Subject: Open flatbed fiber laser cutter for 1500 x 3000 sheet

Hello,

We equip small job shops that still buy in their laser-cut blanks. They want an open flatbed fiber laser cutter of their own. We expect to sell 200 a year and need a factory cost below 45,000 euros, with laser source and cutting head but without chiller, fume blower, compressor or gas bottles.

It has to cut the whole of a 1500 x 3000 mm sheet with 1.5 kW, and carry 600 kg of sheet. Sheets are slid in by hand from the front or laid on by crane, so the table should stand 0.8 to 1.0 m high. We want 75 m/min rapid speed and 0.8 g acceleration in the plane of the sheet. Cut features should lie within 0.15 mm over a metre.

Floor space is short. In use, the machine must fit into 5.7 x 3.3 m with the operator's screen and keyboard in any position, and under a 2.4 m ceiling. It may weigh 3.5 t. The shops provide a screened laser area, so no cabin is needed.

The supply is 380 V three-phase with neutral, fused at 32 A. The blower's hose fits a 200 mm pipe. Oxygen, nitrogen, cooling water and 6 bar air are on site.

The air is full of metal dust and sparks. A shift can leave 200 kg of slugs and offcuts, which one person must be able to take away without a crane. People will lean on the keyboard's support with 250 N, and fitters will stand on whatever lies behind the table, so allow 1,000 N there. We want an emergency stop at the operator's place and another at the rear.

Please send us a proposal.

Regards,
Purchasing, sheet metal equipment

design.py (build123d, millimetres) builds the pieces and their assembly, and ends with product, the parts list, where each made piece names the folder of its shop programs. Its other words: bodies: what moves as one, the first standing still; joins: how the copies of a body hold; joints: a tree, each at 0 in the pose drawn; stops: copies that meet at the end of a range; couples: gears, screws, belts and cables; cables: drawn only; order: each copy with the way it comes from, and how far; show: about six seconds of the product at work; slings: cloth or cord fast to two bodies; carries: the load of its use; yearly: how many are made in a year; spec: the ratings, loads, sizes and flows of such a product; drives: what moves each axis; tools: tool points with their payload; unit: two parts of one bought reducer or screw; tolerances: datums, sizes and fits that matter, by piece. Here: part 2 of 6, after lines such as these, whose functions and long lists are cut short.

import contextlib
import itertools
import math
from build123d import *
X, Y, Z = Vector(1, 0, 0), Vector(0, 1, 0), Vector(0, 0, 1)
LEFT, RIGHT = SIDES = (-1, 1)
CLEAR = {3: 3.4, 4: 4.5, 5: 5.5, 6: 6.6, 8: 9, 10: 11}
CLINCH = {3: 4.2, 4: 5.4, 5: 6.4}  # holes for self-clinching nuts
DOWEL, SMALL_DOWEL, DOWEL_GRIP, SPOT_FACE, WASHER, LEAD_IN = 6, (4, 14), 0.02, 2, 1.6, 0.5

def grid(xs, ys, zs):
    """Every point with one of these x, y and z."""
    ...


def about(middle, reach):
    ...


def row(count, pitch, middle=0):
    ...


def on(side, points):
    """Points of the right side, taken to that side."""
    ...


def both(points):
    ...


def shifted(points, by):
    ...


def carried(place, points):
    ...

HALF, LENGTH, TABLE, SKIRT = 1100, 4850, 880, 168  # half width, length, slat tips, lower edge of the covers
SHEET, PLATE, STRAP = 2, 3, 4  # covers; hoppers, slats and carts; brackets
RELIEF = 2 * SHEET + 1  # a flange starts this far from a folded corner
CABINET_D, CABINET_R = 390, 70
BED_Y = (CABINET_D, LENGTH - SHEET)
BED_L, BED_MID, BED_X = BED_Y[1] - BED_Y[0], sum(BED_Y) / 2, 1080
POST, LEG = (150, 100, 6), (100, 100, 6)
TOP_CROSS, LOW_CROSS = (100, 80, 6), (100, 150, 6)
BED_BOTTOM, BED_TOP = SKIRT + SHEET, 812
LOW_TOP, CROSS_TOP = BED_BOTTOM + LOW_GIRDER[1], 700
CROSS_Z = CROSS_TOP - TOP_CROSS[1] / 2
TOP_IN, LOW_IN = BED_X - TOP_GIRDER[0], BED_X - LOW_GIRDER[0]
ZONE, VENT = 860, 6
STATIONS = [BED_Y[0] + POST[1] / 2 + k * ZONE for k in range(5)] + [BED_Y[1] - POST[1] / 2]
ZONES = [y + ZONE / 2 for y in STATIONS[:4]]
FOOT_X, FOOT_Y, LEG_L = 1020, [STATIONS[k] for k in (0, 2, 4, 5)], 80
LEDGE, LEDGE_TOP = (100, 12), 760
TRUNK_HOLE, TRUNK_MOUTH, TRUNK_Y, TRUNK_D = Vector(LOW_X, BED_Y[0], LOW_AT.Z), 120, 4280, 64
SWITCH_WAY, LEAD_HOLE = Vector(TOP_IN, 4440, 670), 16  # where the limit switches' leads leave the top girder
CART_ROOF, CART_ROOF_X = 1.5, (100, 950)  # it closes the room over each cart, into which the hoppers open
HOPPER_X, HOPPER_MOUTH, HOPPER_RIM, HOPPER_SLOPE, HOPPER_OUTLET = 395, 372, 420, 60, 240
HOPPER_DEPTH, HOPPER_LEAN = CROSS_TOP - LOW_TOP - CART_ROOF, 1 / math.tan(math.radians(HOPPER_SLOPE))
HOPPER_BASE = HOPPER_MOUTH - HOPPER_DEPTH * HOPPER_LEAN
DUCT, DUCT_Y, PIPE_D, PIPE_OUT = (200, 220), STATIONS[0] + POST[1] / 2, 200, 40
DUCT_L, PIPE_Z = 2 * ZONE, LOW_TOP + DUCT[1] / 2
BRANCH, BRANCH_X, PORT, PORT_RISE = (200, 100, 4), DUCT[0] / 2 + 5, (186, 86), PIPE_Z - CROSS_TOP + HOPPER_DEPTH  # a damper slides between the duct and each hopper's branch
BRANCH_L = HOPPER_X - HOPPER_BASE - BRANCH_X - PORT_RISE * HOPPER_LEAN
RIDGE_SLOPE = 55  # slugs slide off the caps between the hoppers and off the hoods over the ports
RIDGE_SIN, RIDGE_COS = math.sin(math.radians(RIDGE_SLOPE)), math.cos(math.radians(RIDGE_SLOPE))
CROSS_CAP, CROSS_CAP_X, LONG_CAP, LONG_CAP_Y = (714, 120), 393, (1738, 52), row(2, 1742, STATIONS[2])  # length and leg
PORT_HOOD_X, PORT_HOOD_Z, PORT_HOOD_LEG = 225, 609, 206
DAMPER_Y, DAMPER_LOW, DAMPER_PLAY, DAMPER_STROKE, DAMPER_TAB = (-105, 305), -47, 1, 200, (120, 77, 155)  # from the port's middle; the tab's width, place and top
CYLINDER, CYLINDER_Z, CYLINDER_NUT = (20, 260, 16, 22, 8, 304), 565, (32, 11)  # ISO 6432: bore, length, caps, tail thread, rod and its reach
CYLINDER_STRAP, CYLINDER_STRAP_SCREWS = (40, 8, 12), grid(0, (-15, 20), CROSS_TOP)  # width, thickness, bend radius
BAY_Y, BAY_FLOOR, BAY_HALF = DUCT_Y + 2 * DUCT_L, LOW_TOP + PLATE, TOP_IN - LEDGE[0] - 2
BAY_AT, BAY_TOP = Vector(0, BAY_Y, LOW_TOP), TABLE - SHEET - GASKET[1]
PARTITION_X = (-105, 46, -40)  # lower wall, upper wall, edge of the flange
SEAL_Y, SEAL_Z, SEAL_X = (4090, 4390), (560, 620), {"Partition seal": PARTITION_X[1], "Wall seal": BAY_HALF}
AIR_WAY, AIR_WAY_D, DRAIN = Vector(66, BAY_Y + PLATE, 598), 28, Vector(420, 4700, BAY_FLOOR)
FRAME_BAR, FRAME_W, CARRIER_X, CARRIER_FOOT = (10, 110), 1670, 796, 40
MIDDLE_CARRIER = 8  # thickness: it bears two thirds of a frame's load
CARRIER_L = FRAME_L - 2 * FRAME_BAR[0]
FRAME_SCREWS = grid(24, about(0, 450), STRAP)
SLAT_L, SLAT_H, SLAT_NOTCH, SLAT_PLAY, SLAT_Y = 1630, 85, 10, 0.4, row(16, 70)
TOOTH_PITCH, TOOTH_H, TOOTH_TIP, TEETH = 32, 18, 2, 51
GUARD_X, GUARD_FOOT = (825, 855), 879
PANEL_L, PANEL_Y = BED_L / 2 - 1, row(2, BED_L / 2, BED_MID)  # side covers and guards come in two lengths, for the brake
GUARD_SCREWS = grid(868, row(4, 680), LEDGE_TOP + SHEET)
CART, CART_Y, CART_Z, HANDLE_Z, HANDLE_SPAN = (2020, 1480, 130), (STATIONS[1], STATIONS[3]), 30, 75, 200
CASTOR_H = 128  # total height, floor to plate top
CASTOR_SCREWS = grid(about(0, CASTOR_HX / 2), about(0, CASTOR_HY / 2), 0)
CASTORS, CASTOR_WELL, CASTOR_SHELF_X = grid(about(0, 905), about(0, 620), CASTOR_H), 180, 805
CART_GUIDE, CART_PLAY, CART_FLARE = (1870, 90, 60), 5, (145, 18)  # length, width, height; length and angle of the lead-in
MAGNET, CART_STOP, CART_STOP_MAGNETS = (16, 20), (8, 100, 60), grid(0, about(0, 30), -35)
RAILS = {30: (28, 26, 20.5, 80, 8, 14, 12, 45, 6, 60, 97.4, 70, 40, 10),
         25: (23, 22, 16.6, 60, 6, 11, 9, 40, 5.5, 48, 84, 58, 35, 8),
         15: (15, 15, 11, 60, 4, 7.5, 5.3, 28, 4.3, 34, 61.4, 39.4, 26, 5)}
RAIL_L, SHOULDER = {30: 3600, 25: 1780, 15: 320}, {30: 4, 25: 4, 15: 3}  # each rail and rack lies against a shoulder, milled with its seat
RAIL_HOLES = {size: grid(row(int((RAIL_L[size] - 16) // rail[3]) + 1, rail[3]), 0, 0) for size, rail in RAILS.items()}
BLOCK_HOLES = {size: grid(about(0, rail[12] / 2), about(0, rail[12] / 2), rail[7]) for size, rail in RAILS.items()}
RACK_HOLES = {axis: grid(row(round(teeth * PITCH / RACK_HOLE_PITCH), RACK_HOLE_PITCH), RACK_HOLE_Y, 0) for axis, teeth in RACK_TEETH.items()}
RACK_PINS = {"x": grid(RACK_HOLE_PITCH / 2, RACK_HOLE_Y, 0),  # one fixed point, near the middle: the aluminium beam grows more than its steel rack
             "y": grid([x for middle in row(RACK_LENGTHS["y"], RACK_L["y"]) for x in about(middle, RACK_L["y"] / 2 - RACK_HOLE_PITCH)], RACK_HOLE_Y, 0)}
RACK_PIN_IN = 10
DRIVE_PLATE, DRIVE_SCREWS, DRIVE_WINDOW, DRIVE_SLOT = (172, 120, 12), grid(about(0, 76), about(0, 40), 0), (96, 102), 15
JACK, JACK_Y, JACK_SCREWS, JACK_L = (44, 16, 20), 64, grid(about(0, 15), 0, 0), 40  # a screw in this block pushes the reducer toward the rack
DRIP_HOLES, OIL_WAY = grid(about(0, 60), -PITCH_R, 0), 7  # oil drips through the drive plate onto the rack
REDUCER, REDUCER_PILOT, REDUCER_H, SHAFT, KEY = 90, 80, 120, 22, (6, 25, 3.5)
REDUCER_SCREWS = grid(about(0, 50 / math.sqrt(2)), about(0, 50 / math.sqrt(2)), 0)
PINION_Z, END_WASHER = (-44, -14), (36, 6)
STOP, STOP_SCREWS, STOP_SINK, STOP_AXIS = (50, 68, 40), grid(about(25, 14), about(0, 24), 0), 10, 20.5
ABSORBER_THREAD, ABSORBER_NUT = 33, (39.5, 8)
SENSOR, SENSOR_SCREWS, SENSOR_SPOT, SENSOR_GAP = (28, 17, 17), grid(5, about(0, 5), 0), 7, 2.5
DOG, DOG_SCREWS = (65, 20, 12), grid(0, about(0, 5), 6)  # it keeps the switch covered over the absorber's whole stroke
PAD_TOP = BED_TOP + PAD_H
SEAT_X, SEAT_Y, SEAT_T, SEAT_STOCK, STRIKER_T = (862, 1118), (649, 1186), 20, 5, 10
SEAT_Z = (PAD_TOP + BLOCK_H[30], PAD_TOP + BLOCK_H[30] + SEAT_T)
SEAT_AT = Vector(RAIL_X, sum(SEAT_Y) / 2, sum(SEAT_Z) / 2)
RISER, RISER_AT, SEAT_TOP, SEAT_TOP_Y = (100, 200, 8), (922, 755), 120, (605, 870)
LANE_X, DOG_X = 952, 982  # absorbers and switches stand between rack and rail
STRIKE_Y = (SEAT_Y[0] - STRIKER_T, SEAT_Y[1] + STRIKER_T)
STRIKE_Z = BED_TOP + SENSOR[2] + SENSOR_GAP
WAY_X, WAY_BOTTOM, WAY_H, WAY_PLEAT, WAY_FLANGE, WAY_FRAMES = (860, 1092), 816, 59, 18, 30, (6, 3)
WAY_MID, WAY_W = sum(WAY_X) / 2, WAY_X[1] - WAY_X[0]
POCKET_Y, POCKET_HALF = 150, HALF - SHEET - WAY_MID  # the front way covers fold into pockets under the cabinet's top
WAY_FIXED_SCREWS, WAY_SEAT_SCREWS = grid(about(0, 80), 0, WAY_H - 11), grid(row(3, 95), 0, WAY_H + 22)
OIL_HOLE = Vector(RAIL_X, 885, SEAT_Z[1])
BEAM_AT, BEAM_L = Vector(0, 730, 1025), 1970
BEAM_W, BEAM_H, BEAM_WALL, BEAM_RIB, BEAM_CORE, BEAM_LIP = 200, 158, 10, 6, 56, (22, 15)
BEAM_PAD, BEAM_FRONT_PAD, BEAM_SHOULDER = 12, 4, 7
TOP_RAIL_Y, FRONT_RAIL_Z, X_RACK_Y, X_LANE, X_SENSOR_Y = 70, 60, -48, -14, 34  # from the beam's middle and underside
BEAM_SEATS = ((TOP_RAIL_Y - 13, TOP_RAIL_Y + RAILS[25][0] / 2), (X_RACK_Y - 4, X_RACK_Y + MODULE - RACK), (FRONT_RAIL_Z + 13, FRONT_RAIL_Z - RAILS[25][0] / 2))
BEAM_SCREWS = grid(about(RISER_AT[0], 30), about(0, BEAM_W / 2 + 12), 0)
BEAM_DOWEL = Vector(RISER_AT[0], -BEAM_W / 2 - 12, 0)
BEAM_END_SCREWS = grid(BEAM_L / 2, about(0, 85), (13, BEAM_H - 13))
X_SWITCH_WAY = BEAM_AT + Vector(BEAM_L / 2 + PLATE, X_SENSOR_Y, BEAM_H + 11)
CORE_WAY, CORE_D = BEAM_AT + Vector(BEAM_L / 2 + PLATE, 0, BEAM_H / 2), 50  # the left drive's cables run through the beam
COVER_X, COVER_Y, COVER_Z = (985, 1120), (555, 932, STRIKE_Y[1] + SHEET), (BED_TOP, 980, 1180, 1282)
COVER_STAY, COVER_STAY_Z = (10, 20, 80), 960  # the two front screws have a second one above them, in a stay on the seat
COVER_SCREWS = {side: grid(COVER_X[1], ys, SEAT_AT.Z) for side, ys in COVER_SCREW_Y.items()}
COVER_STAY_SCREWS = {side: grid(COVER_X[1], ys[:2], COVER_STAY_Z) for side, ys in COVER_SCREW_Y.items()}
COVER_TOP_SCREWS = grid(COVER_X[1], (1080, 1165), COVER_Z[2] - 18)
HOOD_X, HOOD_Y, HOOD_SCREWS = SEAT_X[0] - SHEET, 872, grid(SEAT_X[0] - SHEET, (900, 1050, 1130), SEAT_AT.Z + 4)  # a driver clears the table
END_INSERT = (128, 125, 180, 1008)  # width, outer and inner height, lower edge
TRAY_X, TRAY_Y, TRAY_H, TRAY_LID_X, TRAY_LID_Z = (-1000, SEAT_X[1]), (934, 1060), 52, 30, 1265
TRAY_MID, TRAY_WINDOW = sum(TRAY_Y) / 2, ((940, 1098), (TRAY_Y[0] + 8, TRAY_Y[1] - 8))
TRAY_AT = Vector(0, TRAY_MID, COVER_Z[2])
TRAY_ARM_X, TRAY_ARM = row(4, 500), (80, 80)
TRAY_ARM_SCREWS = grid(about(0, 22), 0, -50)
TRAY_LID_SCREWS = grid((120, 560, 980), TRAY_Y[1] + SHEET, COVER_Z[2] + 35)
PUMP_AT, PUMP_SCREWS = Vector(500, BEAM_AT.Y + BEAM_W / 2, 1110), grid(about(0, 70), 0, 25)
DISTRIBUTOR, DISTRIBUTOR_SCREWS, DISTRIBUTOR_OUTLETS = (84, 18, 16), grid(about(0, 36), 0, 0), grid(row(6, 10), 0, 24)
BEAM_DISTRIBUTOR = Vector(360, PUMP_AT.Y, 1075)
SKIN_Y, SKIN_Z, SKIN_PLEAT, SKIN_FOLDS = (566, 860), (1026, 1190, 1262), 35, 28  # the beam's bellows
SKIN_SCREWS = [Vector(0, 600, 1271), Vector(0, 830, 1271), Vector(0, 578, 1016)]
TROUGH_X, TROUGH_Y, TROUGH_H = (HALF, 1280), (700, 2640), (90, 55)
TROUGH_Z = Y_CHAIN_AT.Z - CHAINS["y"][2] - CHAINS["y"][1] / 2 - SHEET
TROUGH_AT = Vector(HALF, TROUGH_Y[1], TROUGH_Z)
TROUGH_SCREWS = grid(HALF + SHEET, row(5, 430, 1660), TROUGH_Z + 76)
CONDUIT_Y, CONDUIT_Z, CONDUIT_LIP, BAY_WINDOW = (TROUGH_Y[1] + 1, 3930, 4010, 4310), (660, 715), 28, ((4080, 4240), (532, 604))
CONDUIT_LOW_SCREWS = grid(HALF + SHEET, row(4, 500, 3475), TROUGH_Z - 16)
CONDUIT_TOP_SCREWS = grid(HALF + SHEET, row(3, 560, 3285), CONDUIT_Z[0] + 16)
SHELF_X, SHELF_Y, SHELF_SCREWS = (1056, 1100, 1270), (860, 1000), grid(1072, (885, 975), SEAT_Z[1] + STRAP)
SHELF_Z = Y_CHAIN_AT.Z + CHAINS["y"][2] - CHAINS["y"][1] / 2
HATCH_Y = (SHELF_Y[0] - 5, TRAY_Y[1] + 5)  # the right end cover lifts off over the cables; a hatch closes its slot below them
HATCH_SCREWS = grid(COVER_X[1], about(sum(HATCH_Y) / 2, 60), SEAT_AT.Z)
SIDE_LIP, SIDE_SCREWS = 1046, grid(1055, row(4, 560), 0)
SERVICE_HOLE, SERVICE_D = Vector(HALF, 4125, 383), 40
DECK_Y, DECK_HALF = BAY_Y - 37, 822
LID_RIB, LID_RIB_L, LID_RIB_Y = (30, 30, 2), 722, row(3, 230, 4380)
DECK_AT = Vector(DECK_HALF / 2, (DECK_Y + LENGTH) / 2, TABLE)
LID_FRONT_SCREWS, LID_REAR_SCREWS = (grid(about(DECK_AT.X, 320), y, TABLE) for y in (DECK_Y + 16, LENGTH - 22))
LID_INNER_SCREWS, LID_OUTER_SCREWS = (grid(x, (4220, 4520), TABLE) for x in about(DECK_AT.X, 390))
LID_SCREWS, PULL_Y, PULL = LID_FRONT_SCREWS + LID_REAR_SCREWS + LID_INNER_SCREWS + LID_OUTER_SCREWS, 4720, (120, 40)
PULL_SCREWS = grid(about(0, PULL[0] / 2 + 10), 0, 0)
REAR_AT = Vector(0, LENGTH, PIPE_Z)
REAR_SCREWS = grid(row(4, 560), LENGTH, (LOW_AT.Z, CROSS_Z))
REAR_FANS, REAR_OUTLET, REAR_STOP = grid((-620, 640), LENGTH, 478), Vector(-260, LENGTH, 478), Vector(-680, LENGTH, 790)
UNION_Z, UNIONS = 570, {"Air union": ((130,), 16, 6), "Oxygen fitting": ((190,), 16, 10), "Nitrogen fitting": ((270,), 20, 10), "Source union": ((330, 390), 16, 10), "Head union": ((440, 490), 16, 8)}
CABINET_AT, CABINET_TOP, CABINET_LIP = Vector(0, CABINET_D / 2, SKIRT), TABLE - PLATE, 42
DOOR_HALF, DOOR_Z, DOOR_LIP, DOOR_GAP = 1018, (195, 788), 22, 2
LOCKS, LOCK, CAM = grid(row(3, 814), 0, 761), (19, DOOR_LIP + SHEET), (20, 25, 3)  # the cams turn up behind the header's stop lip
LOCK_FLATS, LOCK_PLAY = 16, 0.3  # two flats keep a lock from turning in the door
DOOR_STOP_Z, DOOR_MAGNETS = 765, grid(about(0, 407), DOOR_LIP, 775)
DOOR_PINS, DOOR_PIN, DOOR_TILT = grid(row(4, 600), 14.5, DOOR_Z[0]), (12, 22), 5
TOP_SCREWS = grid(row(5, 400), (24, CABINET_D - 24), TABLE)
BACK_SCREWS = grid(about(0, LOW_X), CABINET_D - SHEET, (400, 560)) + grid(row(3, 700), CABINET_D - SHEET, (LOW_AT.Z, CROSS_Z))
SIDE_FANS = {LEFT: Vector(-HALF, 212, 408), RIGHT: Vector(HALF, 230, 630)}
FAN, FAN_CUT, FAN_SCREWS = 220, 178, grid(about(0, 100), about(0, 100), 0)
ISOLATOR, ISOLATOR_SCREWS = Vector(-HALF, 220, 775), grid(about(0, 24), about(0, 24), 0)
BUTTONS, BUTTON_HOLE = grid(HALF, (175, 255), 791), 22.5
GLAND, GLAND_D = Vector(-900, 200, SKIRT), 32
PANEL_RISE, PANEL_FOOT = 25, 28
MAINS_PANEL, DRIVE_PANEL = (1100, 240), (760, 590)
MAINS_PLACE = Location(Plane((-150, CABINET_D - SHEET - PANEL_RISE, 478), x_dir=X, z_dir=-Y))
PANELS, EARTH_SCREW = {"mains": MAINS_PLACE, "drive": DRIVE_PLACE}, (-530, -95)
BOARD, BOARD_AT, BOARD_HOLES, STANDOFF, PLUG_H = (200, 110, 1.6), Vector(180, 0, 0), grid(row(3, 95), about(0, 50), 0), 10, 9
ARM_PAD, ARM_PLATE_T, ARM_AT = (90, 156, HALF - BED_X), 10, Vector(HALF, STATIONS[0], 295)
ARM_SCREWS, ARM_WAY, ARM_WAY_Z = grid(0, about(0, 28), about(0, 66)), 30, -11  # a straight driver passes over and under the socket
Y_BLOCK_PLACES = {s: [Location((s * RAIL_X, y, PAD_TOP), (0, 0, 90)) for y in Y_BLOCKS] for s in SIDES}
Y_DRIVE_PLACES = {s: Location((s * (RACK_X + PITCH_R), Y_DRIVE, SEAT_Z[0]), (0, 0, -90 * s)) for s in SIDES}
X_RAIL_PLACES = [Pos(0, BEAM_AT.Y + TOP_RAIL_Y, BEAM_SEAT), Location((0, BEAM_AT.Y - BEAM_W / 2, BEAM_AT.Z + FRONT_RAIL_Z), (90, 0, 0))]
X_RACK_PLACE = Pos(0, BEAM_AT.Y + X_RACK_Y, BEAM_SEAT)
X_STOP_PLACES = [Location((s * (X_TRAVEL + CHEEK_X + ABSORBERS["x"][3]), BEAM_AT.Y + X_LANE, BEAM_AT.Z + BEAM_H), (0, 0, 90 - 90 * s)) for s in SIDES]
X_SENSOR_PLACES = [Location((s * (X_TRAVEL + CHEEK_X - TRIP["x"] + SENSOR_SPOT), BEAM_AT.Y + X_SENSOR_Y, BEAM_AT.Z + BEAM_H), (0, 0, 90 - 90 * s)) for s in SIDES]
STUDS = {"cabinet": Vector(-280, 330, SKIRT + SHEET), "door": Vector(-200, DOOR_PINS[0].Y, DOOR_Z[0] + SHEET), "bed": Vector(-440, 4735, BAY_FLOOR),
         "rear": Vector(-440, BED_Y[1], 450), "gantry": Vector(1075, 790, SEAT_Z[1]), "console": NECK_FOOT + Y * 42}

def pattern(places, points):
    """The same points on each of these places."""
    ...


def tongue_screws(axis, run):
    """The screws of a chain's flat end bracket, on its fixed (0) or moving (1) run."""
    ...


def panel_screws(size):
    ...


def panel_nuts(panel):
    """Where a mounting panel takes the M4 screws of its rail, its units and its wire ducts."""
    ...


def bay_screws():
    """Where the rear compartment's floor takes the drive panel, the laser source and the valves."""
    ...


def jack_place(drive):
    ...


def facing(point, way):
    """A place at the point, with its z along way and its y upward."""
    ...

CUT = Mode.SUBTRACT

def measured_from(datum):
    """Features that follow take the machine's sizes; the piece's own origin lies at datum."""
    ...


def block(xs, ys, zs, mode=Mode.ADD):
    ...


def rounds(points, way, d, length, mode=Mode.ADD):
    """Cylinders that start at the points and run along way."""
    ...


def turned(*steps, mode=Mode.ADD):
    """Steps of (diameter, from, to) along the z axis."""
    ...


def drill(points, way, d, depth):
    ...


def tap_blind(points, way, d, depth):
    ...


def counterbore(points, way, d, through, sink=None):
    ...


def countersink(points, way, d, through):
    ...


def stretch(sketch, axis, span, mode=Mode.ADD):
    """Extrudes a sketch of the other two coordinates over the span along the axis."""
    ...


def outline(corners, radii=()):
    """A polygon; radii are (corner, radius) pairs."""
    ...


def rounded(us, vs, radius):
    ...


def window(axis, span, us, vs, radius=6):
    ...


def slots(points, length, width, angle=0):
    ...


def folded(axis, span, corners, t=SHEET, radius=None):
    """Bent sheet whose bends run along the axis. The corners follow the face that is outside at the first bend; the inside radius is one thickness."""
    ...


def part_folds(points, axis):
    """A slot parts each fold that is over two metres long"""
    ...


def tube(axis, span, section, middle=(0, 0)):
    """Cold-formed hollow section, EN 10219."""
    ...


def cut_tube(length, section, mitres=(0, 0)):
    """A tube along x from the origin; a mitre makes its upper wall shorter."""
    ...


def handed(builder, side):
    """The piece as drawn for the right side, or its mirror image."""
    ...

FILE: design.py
def make_hopper():
    """Four walls folded up from the outlet, their corners welded; two rims lie on the cross members."""
    slope, depth = math.radians(HOPPER_SLOPE), HOPPER_DEPTH
    start = 2 * PLATE * math.tan(slope / 2)  # from a folded corner to the flat
    flat, wall = HOPPER_BASE - start - 1, depth / math.sin(slope)
    top = flat + (wall - 2 * start - 2) * math.cos(slope)
    foot = (HOPPER_BASE + 3 * start * math.cos(slope), 3 * start * math.sin(slope) - depth)
    brow = (HOPPER_MOUTH - 2 * start * math.cos(slope), -2 * start * math.sin(slope))
    with BuildPart() as hopper:
        block(about(0, flat), about(0, flat), (-depth, PLATE - depth))
        for turn in (0, 90, 180, 270):
            with Locations(Rot(0, 0, turn)):
                folded("x", about(0, flat), [(flat - 5, -depth), (HOPPER_BASE, -depth), foot], PLATE)
                with Locations(Location((0, HOPPER_BASE, -depth), (HOPPER_SLOPE, 0, 0))):
                    stretch(outline([(-flat, start + 1), (flat, start + 1), (top, wall - start - 1), (-top, wall - start - 1)]), "z", (0, PLATE))
                    if turn == 90:  # fumes leave toward the duct
                        window("z", (0, PLATE), about(0, PORT[0] / 2), about(PORT_RISE / math.sin(slope), PORT[1] / 2 / math.sin(slope)), 20)
                if turn % 180 == 0:
                    lift = Vector(-math.sin(slope), math.cos(slope)) * PLATE
                    folded("x", about(0, top), [(brow[0] + lift.X, brow[1] + lift.Y), (HOPPER_MOUTH - PLATE * math.tan(slope / 2), PLATE), (HOPPER_RIM, PLATE)], PLATE)
        window("z", (-depth, PLATE - depth), about(0, HOPPER_OUTLET / 2), about(0, HOPPER_OUTLET / 2), 20)
    return hopper.part


def ridge(span, leg):
    """A gable of sheet along x. One leg lies flat; ridge_at sets it upright."""
    other = Vector(leg, 0).rotate(Axis.Z, 2 * RIDGE_SLOPE - 180)
    folded("x", span, [(leg, 0), (0, 0), (other.X, other.Y)])


def ridge_at(apex, turn=0):
    return Location(apex, (0, 0, turn)) * Rot(-RIDGE_SLOPE, 0, 0)


def make_ridge_cap(size):
    with BuildPart() as cap:
        ridge(about(0, size[0] / 2), size[1])
    return cap.part


def make_cross_cap():
    return make_ridge_cap(CROSS_CAP)


def make_long_cap():
    return make_ridge_cap(LONG_CAP)


def make_port_hood():
    """It stands on the hopper's wall, over the port; the fumes enter at its open end and from below."""
    def wall(down):
        height = PORT_HOOD_Z - down * RIDGE_SIN - SHEET * RIDGE_COS
        return HOPPER_X - HOPPER_MOUTH + (CROSS_TOP - height) * HOPPER_LEAN + PLATE * math.hypot(1, HOPPER_LEAN)

    start = 5 * SHEET
    with BuildPart() as hood:
        ridge((wall(start), PORT_HOOD_X), start)
        for side in SIDES:
            with Locations(Rot((1 - side) * RIDGE_SLOPE, 0, 0)):
                stretch(outline([(wall(start), side * start), (PORT_HOOD_X, side * start), (PORT_HOOD_X, side * PORT_HOOD_LEG), (wall(PORT_HOOD_LEG), side * PORT_HOOD_LEG)]), "z", (-SHEET, 0))
    return hood.part


def make_cart_roof():
    """Turned round, it serves the left side."""
    with BuildPart() as roof, measured_from((0, STATIONS[2], LOW_TOP)):
        span = (LOW_TOP, LOW_TOP + CART_ROOF)
        block(CART_ROOF_X, (STATIONS[0], STATIONS[4]), span)
        for y in ZONES:
            window("z", span, about(HOPPER_X, HOPPER_OUTLET / 2 + 5), about(y, HOPPER_OUTLET / 2 + 5), 20)
        for y in STATIONS[:5]:
            window("z", span, (LOW_IN - 1, BED_X), about(y, POST[1] / 2 + 1), 12)
    return roof.part


def make_fume_duct():
    """Half of the duct: one wall with its ports, and the roof or the floor."""
    x, z = DUCT[0] / 2, DUCT[1] / 2
    with BuildPart() as duct:
        folded("y", (0, DUCT_L), [(-x, SHEET - z), (-x, z), (x - SHEET / 2, z)])
        for y in ZONES[:2]:
            window("x", (-DUCT[0], 0), about(y - DUCT_Y, PORT[0] / 2), about(0, PORT[1] / 2), 20)
    return duct.part


def make_damper():
    """It straddles the duct. Its two blades cover the ports of a zone until its cylinder pushes them aside."""
    x, top, (width, tab, tip) = DUCT[0] / 2 + DAMPER_PLAY + SHEET, DUCT[1] / 2 + SHEET, DAMPER_TAB
    with BuildPart() as damper:
        folded("y", (tab + RELIEF, DAMPER_Y[1]), [(-x, DAMPER_LOW), (-x, top), (x, top), (x, DAMPER_LOW)])
        for side in SIDES:
            block((side * (x - SHEET), side * x), (DAMPER_Y[0], tab + RELIEF), (DAMPER_LOW, top - RELIEF))
        folded("x", about(0, width / 2), [(tab, tip), (tab, top - SHEET), (tab + 20, top - SHEET)])
        window("x", about(0, x), (DAMPER_STROKE - PORT[0] / 2, DAMPER_Y[1] + 30), (-top, PORT[1] / 2), 20)
        stretch(slots([Vector(0, tip)], 2 * (tip + PIPE_Z - CYLINDER_Z) + CLEAR[8], CLEAR[8], 90), "y", (tab, tab + SHEET), CUT)
    return damper.part


def make_cylinder_strap():
    width, thick, radius = CYLINDER_STRAP
    front, top = -TOP_CROSS[0] / 2 - thick, CROSS_TOP + thick
    with BuildPart() as strap, measured_from((0, 0, CROSS_TOP)):
        folded("x", about(0, width / 2), [(front, CYLINDER_Z - width / 2), (front, top), (35, top)], thick, radius)
        drill([(0, front, CYLINDER_Z)], Y, CYLINDER[3] + 0.5, thick)  # ISO 6432, bore 20
        drill(CYLINDER_STRAP_SCREWS, Z, CLEAR[6], thick)
    return strap.part


def make_fume_branch():
    return cut_tube(BRANCH_L, BRANCH, (0, 90 - HOPPER_SLOPE))


def make_duct_cap():
    with BuildPart() as cap:
        block(about(0, DUCT[0] / 2), (-SHEET, 0), (0, DUCT[1]))
    return cap.part


def make_exhaust_pipe():
    """With the blower's hose off, the straight duct is cleaned through it."""
    with BuildPart() as pipe:
        rounds([(0, 0, 0)], Y, PIPE_D, LENGTH + PIPE_OUT - BAY_Y - PLATE)
        drill([(0, 0, 0)], Y, PIPE_D - 2 * PLATE, LENGTH)
    return pipe.part


def make_bay_tray():
    """Bulkhead and floor of the rear compartment."""
    with BuildPart() as tray, measured_from(BAY_AT):
        folded("x", about(0, BAY_HALF), [(DECK_Y, BAY_TOP), (BAY_Y + PLATE, BAY_TOP), (BAY_Y + PLATE, BAY_FLOOR), (BED_Y[1], BAY_FLOOR)], PLATE)
        drill([(0, BAY_Y, PIPE_Z)], Y, PIPE_D - 20, PLATE)
        drill([AIR_WAY], -Y, AIR_WAY_D, PLATE)
        drill(both(LID_FRONT_SCREWS), -Z, CLINCH[5], TABLE - BAY_TOP + PLATE)
        drill(bay_screws(), -Z, CLINCH[5], PLATE)
        drill([STUDS["bed"]], -Z, CLEAR[5], PLATE)
        drill([DRAIN], -Z, 10, PLATE)
    return tray.part


def bay_wall(corners, screws, sealed):
    """A lengthwise wall of the rear compartment, from the edge of its flange down to the floor. The flange ends at the rear cover's."""
    front, joint, x = BAY_Y + PLATE, LENGTH - CABINET_LIP - 1, corners[1][0]
    inward = math.copysign(PLATE, corners[0][0] - x)
    folded("y", (front, joint), corners, PLATE)
    if corners[3:]:
        folded("y", (joint, BED_Y[1]), [(x, BAY_TOP - 2 * PLATE - 1), *corners[2:]], PLATE)
    else:
        block((x, x + inward), (joint, BED_Y[1]), (BAY_FLOOR, BAY_TOP - 2 * PLATE - 1))
    block(about(corners[-1][0], 2 * PLATE), (front, front + PLATE), (BAY_FLOOR, BAY_FLOOR + PLATE), CUT)
    window("x", about(x, PLATE), (BED_Y[1] - TOP_CROSS[0], LENGTH + 20), about(CROSS_Z, TOP_CROSS[1] / 2), 2 * TOP_CROSS[2])
    drill(screws, -Z, CLINCH[5], TABLE - BAY_TOP + PLATE)
    if sealed:
        window("x", about(x, PLATE), SEAL_Y, SEAL_Z)


def make_bay_wall(side):
    x = BAY_HALF - PLATE
    with BuildPart() as wall:
        with measured_from(BAY_AT):
            bay_wall([(DECK_HALF, BAY_TOP), (x, BAY_TOP), (x, BAY_FLOOR)], LID_OUTER_SCREWS, side == RIGHT)
            drill([(x, SWITCH_WAY.Y, SWITCH_WAY.Z)], X, LEAD_HOLE, PLATE)
        handed(wall, side)
    return wall.part


def make_bay_wall_left():
    return make_bay_wall(LEFT)


def make_bay_wall_right():
    return make_bay_wall(RIGHT)


def make_partition():
    """It keeps water and oxygen from the drives, steps over the exhaust pipe, and carries the lids' inner edges."""
    (low, high, edge), step = PARTITION_X, PIPE_Z + PIPE_D / 2
    with BuildPart() as partition, measured_from(BAY_AT):
        bay_wall([(edge, BAY_TOP), (high, BAY_TOP), (high, step), (low, step), (low, BAY_FLOOR)], both(LID_INNER_SCREWS), True)
    return partition.part


def make_arm_pad():
    with BuildPart() as pad:
        stretch(rounded(about(0, ARM_PAD[0] / 2), about(0, ARM_PAD[1] / 2), 5), "x", (-ARM_PAD[2], 0))
        drill(ARM_SCREWS, -X, 8, ARM_PAD[2])
        drill([(0, 0, ARM_WAY_Z)], -X, ARM_WAY, ARM_PAD[2])
    return pad.part


# ================================================================ table and carts
def make_frame_bar():
    with BuildPart() as bar:
        block(about(0, FRAME_W / 2), about(0, FRAME_BAR[0] / 2), (0, FRAME_BAR[1]))
    return bar.part


def slat_notches():
    with Locations(*grid(0, SLAT_Y, TABLE - LEDGE_TOP - SLAT_H + SLAT_NOTCH)):
        Box(4 * STRAP, PLATE + SLAT_PLAY, SLAT_H, align=(Align.CENTER, Align.CENTER, Align.MIN), mode=CUT)


def make_slat_carrier():
    with BuildPart() as carrier:
        folded("y", about(0, CARRIER_L / 2), [(0, FRAME_BAR[1] - 2), (0, 0), (CARRIER_FOOT, 0)], STRAP)
        slat_notches()
        drill(FRAME_SCREWS, -Z, CLEAR[8], STRAP)
    return carrier.part


def make_middle_carrier():
    with BuildPart() as carrier:
        block(about(0, MIDDLE_CARRIER / 2), about(0, CARRIER_L / 2), (0, FRAME_BAR[1] - 2))
        slat_notches()
    return carrier.part


def make_slat():
    """The sheet lies on the tips; three notches straddle the carriers."""
    teeth = [p for x in row(TEETH, TOOTH_PITCH) for p in ((x - TOOTH_PITCH / 2, -TOOTH_H), (x - TOOTH_TIP / 2, 0), (x + TOOTH_TIP / 2, 0))]
    with BuildPart() as slat:
        stretch(outline([(-SLAT_L / 2, -SLAT_H), (-SLAT_L / 2, -TOOTH_H), *teeth[1:], (SLAT_L / 2, -TOOTH_H), (SLAT_L / 2, -SLAT_H)]), "y", about(0, PLATE / 2))
        for x, thick in zip(row(3, CARRIER_X + STRAP / 2), (STRAP, MIDDLE_CARRIER, STRAP)):
            block(about(x, thick / 2 + 3), about(0, PLATE), (-SLAT_H, SLAT_NOTCH - SLAT_H), CUT)
    return slat.part


def make_guard():
    with BuildPart() as guard, measured_from((GUARD_X[1], 0, LEDGE_TOP)):
        folded("y", about(0, PANEL_L / 2), [(GUARD_X[0], TABLE), (GUARD_X[1], TABLE), (GUARD_X[1], LEDGE_TOP + SHEET), (GUARD_FOOT, LEDGE_TOP + SHEET)])
        part_folds(grid(GUARD_X[1], 0, (LEDGE_TOP, TABLE)), "y")
        drill(GUARD_SCREWS, -Z, CLEAR[5], SHEET)
    return guard.part


def make_scrap_cart():
    x, y, high = CART[0] / 2, CART[1] / 2, CART[2]
    with BuildPart() as cart:
        folded("x", about(0, x - 2 * PLATE - 1), [(-y, high), (-y, 0), (y, 0), (y, high)], PLATE)
        folded("y", about(0, y - 2 * PLATE - 1), [(-x, high), (-x, 0), (x, 0), (x, high)], PLATE)
        drill(shifted(CASTORS, -Z * CASTOR_H), Z, CASTOR_WELL, PLATE)
        drill(grid(-x, about(0, HANDLE_SPAN / 2), HANDLE_Z - CART_Z), X, CLEAR[6], PLATE)
    return cart.part


def make_castor_shelf():
    """It roofs the two castors at one end of a cart."""
    y, floor, top = CART[1] / 2 - PLATE, CART_Z + PLATE, CASTOR_H + PLATE
    with BuildPart() as shelf, measured_from((0, 0, CART_Z)):
        folded("y", about(0, y), [(CASTOR_SHELF_X, floor), (CASTOR_SHELF_X, top), (CART[0] / 2 - PLATE, top)], PLATE)
        for side in SIDES:
            block(about(CASTOR_SHELF_X, PLATE), (side * (y - PLATE), side * y), (floor, floor + PLATE), CUT)
        drill(pattern([Pos(p) for p in CASTORS if p.X > 0], CASTOR_SCREWS), Z, CLEAR[8], PLATE)
        drill(grid(CASTOR_SHELF_X, about(0, HANDLE_SPAN / 2), HANDLE_Z), X, 14, PLATE)  # for the handle's screws and their driver
    return shelf.part


def make_cart_guide():
    """Its flared ends lead the cart in, and its top closes the gap to the cross member."""
    (length, width, high), (reach, angle) = CART_GUIDE, CART_FLARE
    x, out = length / 2 + 10, reach * math.tan(math.radians(angle))
    with BuildPart() as guide:
        folded("x", about(0, length / 2), [(0, -high), (0, 0), (width, 0)], PLATE)
        folded("z", (-high, -2 * PLATE - 2), [(-x - reach, out), (-x, 0), (x, 0), (x + reach, out)], PLATE)
    return guide.part


def make_cart_stop():
    thick, width, high = CART_STOP
    with BuildPart() as stop:
        block((0, thick), about(0, width / 2), (-high, 0))
        drill(CART_STOP_MAGNETS, X, CLEAR[4], thick)
    return stop.part


# ================================================================ covers of the bed
def make_side_cover(side, half):
    """The front (0) or rear (1) length of one side."""
    ends = about(PANEL_Y[half], PANEL_L / 2)
    with BuildPart() as cover:
        with measured_from((HALF, PANEL_Y[half], SKIRT)):
            folded("y", ends, [(SIDE_LIP, BED_TOP + SHEET), (HALF, BED_TOP + SHEET), (HALF, SKIRT), (SIDE_LIP, SKIRT)])
            part_folds(grid(HALF, PANEL_Y[half], (SKIRT, BED_TOP + SHEET)), "y")
            drill(shifted(SIDE_SCREWS, Vector(0, PANEL_Y[half], SKIRT)), Z, CLEAR[6], TABLE)
            for y in FOOT_Y:
                block((SIDE_LIP, BED_X), about(y, LEG[1] / 2 + 10), (SKIRT, BED_BOTTOM), CUT)
            if side == RIGHT:
                drill([p for p in TROUGH_SCREWS + CONDUIT_LOW_SCREWS + CONDUIT_TOP_SCREWS if ends[0] < p.Y < ends[1]], -X, CLINCH[5], 2 * SHEET)
                window("x", about(HALF, SHEET), *BAY_WINDOW, 15)
                drill([SERVICE_HOLE], -X, SERVICE_D, SHEET)
                window("x", about(HALF, SHEET), (BED_Y[0] - 20, ARM_AT.Y + ARM_PAD[0] / 2 + 3), about(ARM_AT.Z, ARM_PAD[1] / 2 + 3))
        handed(cover, side)
    return cover.part


def make_side_cover_front_left():
    return make_side_cover(LEFT, 0)


def make_side_cover_rear_left():
    return make_side_cover(LEFT, 1)


def make_side_cover_front_right():
    return make_side_cover(RIGHT, 0)


def make_side_cover_rear_right():
    return make_side_cover(RIGHT, 1)


def fan_opening(place):
    with Locations(place):
        window("z", (-SHEET, 0), about(0, FAN_CUT / 2), about(0, FAN_CUT / 2), 3)
        drill(FAN_SCREWS, -Z, CLINCH[4], SHEET)


def make_rear_cover():
    with BuildPart() as cover, measured_from(REAR_AT):
        block(about(0, HALF), (BED_Y[1], LENGTH), (SKIRT, BAY_TOP - RELIEF))
        for side in SIDES:
            block((side * (DECK_HALF + 3), side * HALF), (BED_Y[1], LENGTH), (BAY_TOP - RELIEF, TABLE))
        folded("x", about(0, DECK_HALF), [(LENGTH, BAY_TOP - 20), (LENGTH, BAY_TOP), (LENGTH - CABINET_LIP, BAY_TOP)])
        drill(both(LID_REAR_SCREWS), -Z, CLINCH[5], TABLE - BAY_TOP + SHEET)
        drill(REAR_SCREWS, -Y, CLEAR[6], SHEET)
        drill(both(shifted(WAY_FIXED_SCREWS, Vector(WAY_MID, LENGTH, WAY_BOTTOM))), -Y, CLEAR[4], SHEET)
        drill([REAR_AT], -Y, PIPE_D + 4, SHEET)
        for xs, thread, _ in UNIONS.values():
            drill(grid(xs, LENGTH, UNION_Z), -Y, thread + 0.5, SHEET)
        drill([REAR_STOP], -Y, BUTTON_HOLE, SHEET)
        drill([STUDS["rear"]], Y, CLEAR[5], SHEET)
        for p in [*REAR_FANS, REAR_OUTLET]:
            fan_opening(facing(p, Y))
    return cover.part


def lid_plate(span):
    block(about(0, DECK_HALF / 2 - 2), about(0, (LENGTH - DECK_Y) / 2), span)
    drill(shifted(LID_SCREWS, -DECK_AT), -Z, CLEAR[5], -span[0])


def make_deck_lid():
    """All four of its edges lie on the rear compartment's flanges."""
    with BuildPart() as lid:
        lid_plate((-SHEET, 0))
        window("z", (-SHEET, 0), about(0, PULL[0] / 2), about(PULL_Y - DECK_AT.Y, PULL[1] / 2))
        drill(shifted(PULL_SCREWS, Y * (PULL_Y - DECK_AT.Y)), -Z, CLINCH[4], SHEET)
    return lid.part


def make_lid_rib():
    with BuildPart() as rib:
        tube("x", about(0, LID_RIB_L / 2), LID_RIB)
    return rib.part


def make_chain_trough():
    with BuildPart() as trough, measured_from(TROUGH_AT):
        folded("y", TROUGH_Y, [(TROUGH_X[0], TROUGH_Z + TROUGH_H[0]), (TROUGH_X[0], TROUGH_Z), (TROUGH_X[1], TROUGH_Z), (TROUGH_X[1], TROUGH_Z + TROUGH_H[1])])
        drill(TROUGH_SCREWS, -X, CLEAR[5], SHEET)
        drill(tongue_screws("y", 0), -Z, CLINCH[5], SHEET)
    return trough.part


def make_conduit():
    """Outer wall and floor of the covered duct behind the trough."""
    (y0, y1, y2, y3), (z1, z2), out = CONDUIT_Y, CONDUIT_Z, TROUGH_X[1]
    with BuildPart() as conduit, measured_from(TROUGH_AT):
        folded("y", (y0, y3), [(out, TROUGH_Z + 20), (out, TROUGH_Z), (HALF + SHEET, TROUGH_Z), (HALF + SHEET, TROUGH_Z - CONDUIT_LIP)])
        stretch(outline([(y0, TROUGH_Z + 10), (y3, TROUGH_Z + 10), (y3, z2), (y2, z2), (y1, z1), (y0, z1)]), "x", (out - SHEET, out))
        drill(CONDUIT_LOW_SCREWS, -X, CLEAR[5], SHEET)
    return conduit.part


def make_conduit_top():
    (y0, y1, y2, y3), (z1, z2) = CONDUIT_Y, CONDUIT_Z
    with BuildPart() as top, measured_from(TROUGH_AT):
        folded("x", (HALF + RELIEF, TROUGH_X[1] - SHEET), [(y3, TROUGH_Z + SHEET), (y3, z2), (y2, z2), (y1, z1), (y0, z1)])
        folded("y", (y0, y1 - 30), [(HALF + 20, z1 - SHEET), (HALF, z1 - SHEET), (HALF, z1 + CONDUIT_LIP)])
        drill(CONDUIT_TOP_SCREWS, -X, CLEAR[5], SHEET)
    return top.part


# ================================================================ front cabinet
def cabinet_plan(inset, back):
    x = HALF - inset
    return outline([(-x, back), (-x, inset), (x, inset), (x, back)], [((s * x, inset), CABINET_R - inset) for s in SIDES])


def make_cabinet_end(side):
    fan = Vector(HALF, SIDE_FANS[side].Y, SIDE_FANS[side].Z)
    with BuildPart() as end:
        with measured_from(CABINET_AT + X * HALF):
            folded("z", (SKIRT, CABINET_TOP), [(DOOR_HALF + DOOR_GAP, 0), (HALF, 0), (HALF, CABINET_D)], radius=CABINET_R - SHEET)
            for z in (DOOR_Z[0] - DOOR_GAP, DOOR_Z[1]):  # the door's seams run on round the corner
                block((DOOR_HALF, HALF), (0, CABINET_R + 5), (z, z + DOOR_GAP), CUT)
            fan_opening(facing(fan, X))
            if side == RIGHT:
                drill(BUTTONS, -X, BUTTON_HOLE, SHEET)
            else:
                drill(on(LEFT, [ISOLATOR]), -X, 12.5, SHEET)
                drill(on(LEFT, carried(facing(ISOLATOR, -X), ISOLATOR_SCREWS)), -X, CLEAR[4], SHEET)
        handed(end, side)
    return end.part


def make_cabinet_end_left():
    return make_cabinet_end(LEFT)


def make_cabinet_end_right():
    return make_cabinet_end(RIGHT)


def make_cabinet_floor():
    with BuildPart() as floor, measured_from(CABINET_AT):
        stretch(cabinet_plan(SHEET, CABINET_D - SHEET), "z", (SKIRT, SKIRT + SHEET))
        drill([GLAND], Z, GLAND_D + 0.5, SHEET)
        drill([STUDS["cabinet"]], -Z, CLEAR[5], SHEET)
    return floor.part


def make_cabinet_back():
    face, lip = CABINET_D - SHEET, WAY_X[0] - 10
    with BuildPart() as back, measured_from(CABINET_AT):
        block(about(0, HALF - SHEET), (face, CABINET_D), (SKIRT, BED_TOP))
        block(about(0, WAY_MID - POCKET_HALF), (face, CABINET_D), (BED_TOP, CABINET_TOP - RELIEF))
        folded("x", about(0, lip), [(CABINET_D, CABINET_TOP - 20), (CABINET_D, CABINET_TOP), (CABINET_D - CABINET_LIP, CABINET_TOP)])
        drill([p for p in TOP_SCREWS if p.Y > CABINET_AT.Y], -Z, CLINCH[3], PLATE + SHEET)
        drill(BACK_SCREWS, Y, CLEAR[6], SHEET)
        drill(carried(MAINS_PLACE, panel_screws(MAINS_PANEL)), Y, CLINCH[5], SHEET)
        drill([TRUNK_HOLE], -Y, TRUNK_MOUTH, SHEET)
    return back.part


def make_way_pocket():
    x = POCKET_HALF
    with BuildPart() as pocket, measured_from((0, POCKET_Y, BED_TOP)):
        folded("y", (POCKET_Y + RELIEF, CABINET_D), [(-x, CABINET_TOP), (-x, BED_TOP), (x, BED_TOP), (x, CABINET_TOP)])
        folded("x", about(0, x - RELIEF), [(POCKET_Y, CABINET_TOP), (POCKET_Y, BED_TOP), (POCKET_Y + 20, BED_TOP)])
        drill(shifted(WAY_FIXED_SCREWS, Vector(0, POCKET_Y, WAY_BOTTOM)), Y, CLEAR[4], SHEET)
    return pocket.part

def make_cabinet_header():
    """The door shuts against its lower lip."""
    low, lip = DOOR_Z[1] + DOOR_GAP, (DOOR_LIP, DOOR_LIP + SHEET)
    with BuildPart() as header, measured_from((0, 0, low)):
        folded("x", about(0, DOOR_HALF + DOOR_GAP), [(CABINET_LIP, CABINET_TOP), (0, CABINET_TOP), (0, low), (DOOR_LIP, low), (DOOR_LIP, DOOR_STOP_Z)])
        drill([p for p in TOP_SCREWS if p.Y < CABINET_AT.Y], -Z, CLINCH[3], PLATE + SHEET)
        drill(DOOR_MAGNETS, Y, CLEAR[4], SHEET)
        for p in LOCKS:
            window("y", lip, about(p.X, LOCK[0] / 2 + 3), about(p.Z, LOCK[0] / 2 + 3), 4)
    return header.part


def make_cabinet_sill():
    size = DOOR_Z[0] - SKIRT - SHEET
    with BuildPart() as sill:
        tube("x", about(0, DOOR_HALF + DOOR_GAP), (size, size, SHEET), (size / 2, -size / 2))
        drill(shifted([*DOOR_PINS, STUDS["door"] - Z * SHEET], -Z * DOOR_Z[0]), -Z, DOOR_PIN[0] + 1, SHEET)
    return sill.part


def make_cabinet_top():
    with BuildPart() as top, measured_from((0, CABINET_AT.Y, TABLE)):
        stretch(cabinet_plan(0, CABINET_D), "z", (CABINET_TOP, TABLE))
        countersink(TOP_SCREWS, -Z, 3, PLATE)
    return top.part


def make_front_door():
    """Four pins stand in the sill and jam there before it can tip over; two magnets and three cam locks hold its top."""
    low, high = DOOR_Z
    with BuildSketch() as holes, Locations(*[(p.X, p.Z) for p in LOCKS]):  # double D, for a 19 mm cam lock
        Circle((LOCK[0] + LOCK_PLAY) / 2)
        Rectangle(LOCK_FLATS + LOCK_PLAY, 2 * LOCK[0], mode=Mode.INTERSECT)
    with BuildPart() as door, measured_from((0, 0, low)):
        folded("x", about(0, DOOR_HALF - RELIEF), [(DOOR_LIP, high), (0, high), (0, low), (DOOR_LIP, low)])
        folded("z", (low + RELIEF, high - RELIEF), [(-DOOR_HALF, DOOR_LIP), (-DOOR_HALF, 0), (DOOR_HALF, 0), (DOOR_HALF, DOOR_LIP)])
        stretch(holes.sketch, "y", (0, SHEET), CUT)
        drill(DOOR_PINS, Z, CLEAR[6], SHEET)
        drill([STUDS["door"]], -Z, CLEAR[5], SHEET)
    return door.part


def make_door_pin():
    with BuildPart() as pin:
        turned((DOOR_PIN[0], -DOOR_PIN[1], 0))
        chamfer(pin.edges().sort_by(Axis.Z)[0], 1)
        tap_blind([(0, 0, 0)], -Z, 6, 11)
    return pin.part


def mounting_panel(size, name, points, d):
    """A top-hat panel with the holes for all that it carries."""
    y = size[1] / 2
    with BuildPart() as panel:
        folded("x", about(0, size[0] / 2), [(-y - PANEL_FOOT, -PANEL_RISE), (SHEET - y, -PANEL_RISE), (SHEET - y, -SHEET), (y - SHEET, -SHEET), (y - SHEET, -PANEL_RISE), (y + PANEL_FOOT, -PANEL_RISE)])
        drill(panel_screws(size), Z, CLEAR[5], SHEET)
        drill(panel_nuts(name), -Z, CLINCH[4], SHEET)
        drill(points, -Z, d, SHEET)
    return panel.part


def make_mains_panel():
    return mounting_panel(MAINS_PANEL, "mains", [EARTH_SCREW], CLEAR[5])


def make_drive_panel():
    return mounting_panel(DRIVE_PANEL, "drive", shifted(BOARD_HOLES, BOARD_AT), CLINCH[3])


def make_terminal_board():
    with BuildPart() as board:
        block(about(0, BOARD[0] / 2), about(0, BOARD[1] / 2), (0, BOARD[2]))
        drill(BOARD_HOLES, Z, 3.2, BOARD[2])
    return board.part


# ================================================================ gantry
def drive_opening(place, drip):
    """A window for the reducer, the slots in which its plate is set toward the rack, the jack block's threads and the oil's way."""
    with Locations(place):
        window("z", (0, SEAT_T), about(0, DRIVE_WINDOW[0] / 2), about(0, DRIVE_WINDOW[1] / 2), 9)
        stretch(slots(DRIVE_SCREWS, DRIVE_SLOT, CLEAR[8], 90), "z", (0, SEAT_T), CUT)
        drill([drip], Z, OIL_WAY, SEAT_T)
    drill(carried(jack_place(place), JACK_SCREWS), -Z, 6, SEAT_T)


def make_seat_base(side):
    with BuildPart() as base:
        with measured_from(SEAT_AT):
            block(SEAT_X, SEAT_Y, SEAT_Z)
            drive_opening(Y_DRIVE_PLACES[RIGHT], DRIP_HOLES[1])
            drill(pattern(Y_BLOCK_PLACES[RIGHT], BLOCK_HOLES[30]), Z, CLEAR[8], SEAT_T)  # size 30 blocks
            drill([OIL_HOLE], -Z, 11, SEAT_T)
            tap_blind(shifted(COVER_SCREWS[side], -X * SHEET), -X, 5, 12)
            tap_blind(shifted(HOOD_SCREWS, X * SHEET), X, 5, 12)
            if side == RIGHT:
                drill(SHELF_SCREWS, -Z, 8, STRAP + SEAT_T)
                tap_blind(shifted(HATCH_SCREWS, -X * SHEET), -X, 5, 12)
                tap_blind([STUDS["gantry"]], -Z, 5, 10)
        handed(base, side)
    return base.part


def make_seat_base_left():
    return make_seat_base(LEFT)


def make_seat_base_right():
    return make_seat_base(RIGHT)


def make_seat_riser():
    with BuildPart() as riser:
        tube("z", (0, BEAM_AT.Z - SEAT_T - SEAT_Z[1]), RISER)
        drill([(0, RISER[1] / 2, 50)], -Y, VENT + 1, RISER[2])
    return riser.part


def make_seat_top():
    at = Vector(RISER_AT[0], BEAM_AT.Y, BEAM_AT.Z)
    with BuildPart() as top, measured_from(at):
        block(about(at.X, SEAT_TOP / 2), SEAT_TOP_Y, (at.Z - SEAT_T, at.Z))
        tap_blind(shifted(BEAM_SCREWS, BEAM_AT), -Z, 8, 12)
        drill([BEAM_DOWEL + BEAM_AT], -Z, DOWEL - DOWEL_GRIP, SEAT_T)
    return top.part


def make_cover_stay():
    thick, width, high = COVER_STAY
    with BuildPart() as stay:
        block(about(0, thick / 2), about(0, width / 2), (0, high))
        drill([(thick / 2, 0, COVER_STAY_Z - SEAT_Z[1])], -X, 5, thick)
    return stay.part


def make_striker():
    """It closes each end of a seat, carries the bellows and the switch dog, and meets the shock absorber."""
    x0, x1, low, lane, step = SEAT_X[0], SEAT_X[1] - 2, WAY_BOTTOM + 4, about(LANE_X, 16), DOG_X + DOG[1] / 2 + 1
    clear, top = PAD_TOP + RAILS[30][1] + 4, BEAM_AT.Z - SEAT_T - 2
    with BuildPart() as striker, measured_from((WAY_MID, 0, WAY_BOTTOM)):
        stretch(outline([(x0, low), (x0 + 30, low), (x0 + 30, clear), (lane[0], clear), (lane[0], low), (lane[1], low), (lane[1], STRIKE_Z), (step, STRIKE_Z), (step, clear),
                         (SIDE_LIP, clear), (SIDE_LIP, low), (x1, low), (x1, top), (x0, top)]), "y", about(0, STRIKER_T / 2))
        drill(shifted(WAY_SEAT_SCREWS, Vector(WAY_MID, -STRIKER_T / 2, WAY_BOTTOM)), Y, 5, STRIKER_T)
        drill(carried(Location((DOG_X, -STRIKER_T / 2, STRIKE_Z), (0, 0, 90)), DOG_SCREWS), Y, CLEAR[4], STRIKER_T)
    return striker.part


def make_switch_dog():
    length, width, high = DOG
    with BuildPart() as dog:
        block((0, length), about(0, width / 2), (0, high))
        tap_blind(DOG_SCREWS, X, 4, 9)
    return dog.part


def make_jack_block():
    length, width, high = JACK
    with BuildPart() as jack:
        block(about(0, length / 2), about(0, width / 2), (0, high))
        drill(JACK_SCREWS, Z, CLEAR[6], high)
        drill([(0, width / 2, high / 2)], -Y, 8, width)
    return jack.part


def make_drive_plate():
    with BuildPart() as plate:
        stretch(rounded(about(0, DRIVE_PLATE[0] / 2), about(0, DRIVE_PLATE[1] / 2), 6), "z", (-DRIVE_PLATE[2], 0))
        drill([(0, 0, 0)], -Z, REDUCER_PILOT, DRIVE_PLATE[2])  # frame 90 reducer
        counterbore(shifted(REDUCER_SCREWS, -Z * DRIVE_PLATE[2]), Z, 6, DRIVE_PLATE[2])
        drill(DRIVE_SCREWS, -Z, 8, DRIVE_PLATE[2])
        drill(DRIP_HOLES, -Z, CLEAR[8], DRIVE_PLATE[2])
    return plate.part


def make_end_washer():
    with BuildPart() as washer:
        turned((END_WASHER[0], 0, END_WASHER[1]))
        chamfer(washer.edges().sort_by(Axis.Z)[0], 1)
        countersink([Vector(0, 0, 0)], Z, 6, END_WASHER[1])
    return washer.part


def make_stop_block():
    with BuildPart() as stop:
        block((0, STOP[0]), about(0, STOP[1] / 2), (0, STOP[2]))
        counterbore(shifted(STOP_SCREWS, Z * STOP[2]), -Z, 8, STOP[2], STOP_SINK)
        drill([(0, 0, STOP_AXIS)], X, ABSORBER_THREAD, STOP[0])  # M33 x 1.5
    return stop.part


def beam_pad(seat, high, stock):
    """Section of a seat with its shoulder: across and out of the wall."""
    edge, shoulder = seat
    way, top = math.copysign(1, shoulder - edge), high + SHOULDER[25]
    back, face = shoulder + way * BEAM_SHOULDER, shoulder - way * stock
    return [(edge, 0), (edge, high + stock), (face, high + stock), (face, top), (back, top), (back, 0)]


def beam_section(stock=0):
    """The extrusion: a box with a core tube and eight ribs. stock is left on the seats of the rails and the rack."""
    half, front, wall = BEAM_W / 2, BEAM_FRONT_PAD - BEAM_W / 2, BEAM_WALL
    with BuildSketch() as cavity:
        add(rounded((front + wall, half - wall), (wall, BEAM_H - wall), 4))
        with Locations((0, BEAM_H / 2)):
            Circle(BEAM_CORE / 2 + BEAM_RIB, mode=CUT)
            for angle in (0, 90, 38, -38):
                Rectangle(2 * BEAM_W, BEAM_RIB, rotation=angle, mode=CUT)
            Circle(BEAM_CORE / 2)
        with Locations(*[(p.Y, p.Z) for p in BEAM_END_SCREWS]):
            Circle(11, mode=CUT)
        with Locations((front + wall, FRONT_RAIL_Z + 4)):
            Rectangle(12, 34, mode=CUT)
    with BuildSketch() as section:
        add(rounded((front, half), (0, BEAM_H), 4))
        add(rounded(about(0, half + BEAM_LIP[0]), (0, BEAM_LIP[1]), 1))
        for seat in BEAM_SEATS[:2]:
            add(outline([(y, BEAM_H + z) for y, z in beam_pad(seat, BEAM_PAD, stock)]))
        add(outline([(front - y, z) for z, y in beam_pad(BEAM_SEATS[2], BEAM_FRONT_PAD, stock)]))
        add(cavity.sketch, mode=CUT)
    return section.sketch


def make_beam():
    with BuildPart() as beam:
        stretch(beam_section(), "x", about(0, BEAM_L / 2))
        drill(both(BEAM_SCREWS), Z, CLEAR[8], BEAM_LIP[1])
        drill(both([BEAM_DOWEL]), Z, DOWEL, BEAM_LIP[1])
        for side in SIDES:
            tap_blind(on(side, BEAM_END_SCREWS), -X * side, 6, 16)
        with measured_from(BEAM_AT):
            tap_blind(carried(X_RAIL_PLACES[0], RAIL_HOLES[25]) + carried(X_RACK_PLACE, RACK_HOLES["x"]), -Z, 6, 15)  # size 25 rail, module 2 rack
            tap_blind(carried(X_RAIL_PLACES[1], RAIL_HOLES[25]), Y, 6, 14)
            drill(carried(X_RACK_PLACE, RACK_PINS["x"]), -Z, DOWEL - DOWEL_GRIP, RACK_PIN_IN + 2)
            drill(pattern(X_STOP_PLACES, STOP_SCREWS), -Z, 8, BEAM_WALL)
            drill(pattern(X_SENSOR_PLACES, SENSOR_SCREWS), -Z, 3, BEAM_WALL)
            drill(pattern([Pos(x, PUMP_AT.Y, TRAY_AT.Z) for x in TRAY_ARM_X], TRAY_ARM_SCREWS) + shifted(PUMP_SCREWS, PUMP_AT), -Y, 6, BEAM_WALL)
            drill(shifted(DISTRIBUTOR_SCREWS, BEAM_DISTRIBUTOR), -Y, 4, BEAM_WALL)
    return beam.part


def make_beam_end_plate():
    with BuildPart() as plate, measured_from(BEAM_AT + X * BEAM_L / 2):
        at, low, top = BEAM_L / 2, SKIN_SCREWS[2].Z - 9, COVER_Z[3] - SHEET - 1
        stretch(rounded((SKIN_Y[0] - 6, SKIN_Y[1] + 6), (low, top), 5), "x", (at, at + PLATE))
        drill(shifted(BEAM_END_SCREWS, BEAM_AT), X, CLEAR[6], PLATE)
        drill(shifted(SKIN_SCREWS, X * at), X, CLINCH[4], PLATE)
        drill([CORE_WAY], -X, CORE_D, PLATE)
        drill([(at, BEAM_AT.Y + X_LANE, BEAM_AT.Z + BEAM_H + STOP_AXIS)], X, ABSORBER_THREAD + 5, PLATE)
        drill([X_SWITCH_WAY], -X, LEAD_HOLE, PLATE)
    return plate.part


def make_end_cover(side):
    (inner, x), (front, step, back), (low, nose, shoulder, top) = COVER_X, COVER_Y, COVER_Z
    r, waist = RELIEF, SEAT_Y[0]
    with BuildPart() as cover:
        with measured_from(SEAT_AT):
            stretch(outline([(front + r, nose + r), (front + r, top - r), (step - r, top - r), (step - r, shoulder), (back - r, shoulder), (back - r, low), (waist, low), (waist, nose + r)]), "x", (x - SHEET, x))
            folded("z", (nose + r, top - r), [(x, front + 20), (x, front), (inner, front)])
            folded("y", (front + r, step - r), [(x, top - 20), (x, top), (inner, top)])
            folded("z", (shoulder + 4, top - r), [(x, step - 20), (x, step), (inner, step)])
            folded("z", (TABLE + WAY_FLANGE + 2, shoulder), [(x, back - 20), (x, back), (HOOD_X, back)])
            folded("y", (front + r, STRIKE_Y[0] - 1), [(x, nose + 20), (x, nose), (inner, nose)])
            block((inner, x - r), (front, front + SHEET), (nose, top))  # the front closes the corners
            drill(COVER_SCREWS[side] + COVER_STAY_SCREWS[side] + COVER_TOP_SCREWS, -X, CLEAR[5], SHEET)
            if side == RIGHT:
                window("x", (x - SHEET, x), HATCH_Y, (low - 20, SHELF_Z + 66))
        handed(cover, side)
    return cover.part


def make_end_cover_left():
    return make_end_cover(LEFT)


def make_end_cover_right():
    return make_end_cover(RIGHT)


def make_cable_hatch():
    x = COVER_X[1]
    with BuildPart() as hatch, measured_from(SEAT_AT):
        stretch(rounded((HATCH_Y[0] + 1, HATCH_Y[1] - 1), (COVER_Z[0], SHELF_Z - STRAP - 4), 2), "x", (x - SHEET, x))
        drill(HATCH_SCREWS, -X, CLEAR[5], SHEET)
    return hatch.part


def make_motor_hood(side):
    """It slides out backward from under the cable tray."""
    top, ends = COVER_Z[2], (COVER_Y[1] + 1, STRIKE_Y[1] - SHEET)
    with BuildPart() as hood:
        with measured_from(SEAT_AT):
            folded("y", ends, [(HOOD_X, SEAT_Z[0]), (HOOD_X, top), (SEAT_X[1], top), (SEAT_X[1], top - 32)])
            block((HOOD_X, SEAT_X[0]), (HOOD_Y, ends[0]), (SEAT_Z[0], BEAM_AT.Z))
            drill(HOOD_SCREWS, X, CLEAR[5], SHEET)
            drill(COVER_TOP_SCREWS, -X, CLINCH[5], 2 * SHEET)
            if side == RIGHT:
                window("z", (top - SHEET, top), (TRAY_WINDOW[0][0] - 6, TRAY_WINDOW[0][1] + 6), (ends[0] - 20, TRAY_WINDOW[1][1] + 4))
        handed(hood, side)
    return hood.part


def make_motor_hood_left():
    return make_motor_hood(LEFT)


def make_motor_hood_right():
    return make_motor_hood(RIGHT)


def make_end_insert():
    width, outer, inner, _ = END_INSERT
    with BuildPart() as insert:
        stretch(outline([(-width / 2, 0), (width / 2, 0), (width / 2, outer), (-width / 2, inner)]), "y", about(0, PLATE / 2))
    return insert.part


def make_chain_shelf():
    with BuildPart() as shelf, measured_from((SHELF_X[1], SHELF_Y[0], SEAT_Z[1])):
        folded("y", SHELF_Y, [(SHELF_X[0], SEAT_Z[1]), (SHELF_X[1], SEAT_Z[1]), (SHELF_X[1], SHELF_Z - STRAP), (SHELF_X[2], SHELF_Z - STRAP)], STRAP)
        drill(SHELF_SCREWS, -Z, CLEAR[8], STRAP)
        drill(tongue_screws("y", 1), -Z, CLINCH[5], STRAP)
    return shelf.part


def make_tray_arm():
    with BuildPart() as arm:
        reach = TRAY_Y[1] - PUMP_AT.Y
        folded("x", about(0, TRAY_ARM[0] / 2), [(0, -TRAY_ARM[1]), (0, 0), (reach, 0)], STRAP)
        drill(TRAY_ARM_SCREWS, Y, CLEAR[6], STRAP)
    return arm.part


def make_cable_tray():
    low = TRAY_AT.Z
    with BuildPart() as tray, measured_from(TRAY_AT):
        folded("x", TRAY_X, [(TRAY_Y[0], low + TRAY_H), (TRAY_Y[0], low), (TRAY_Y[1], low), (TRAY_Y[1], low + TRAY_H)])
        part_folds(grid(sum(TRAY_X) / 2, TRAY_Y, low), "x")
        drill(tongue_screws("x", 0), -Z, CLINCH[5], SHEET)
        drill(TRAY_LID_SCREWS, -Y, CLINCH[5], 2 * SHEET)
        window("z", (low, low + SHEET), *TRAY_WINDOW)
    return tray.part
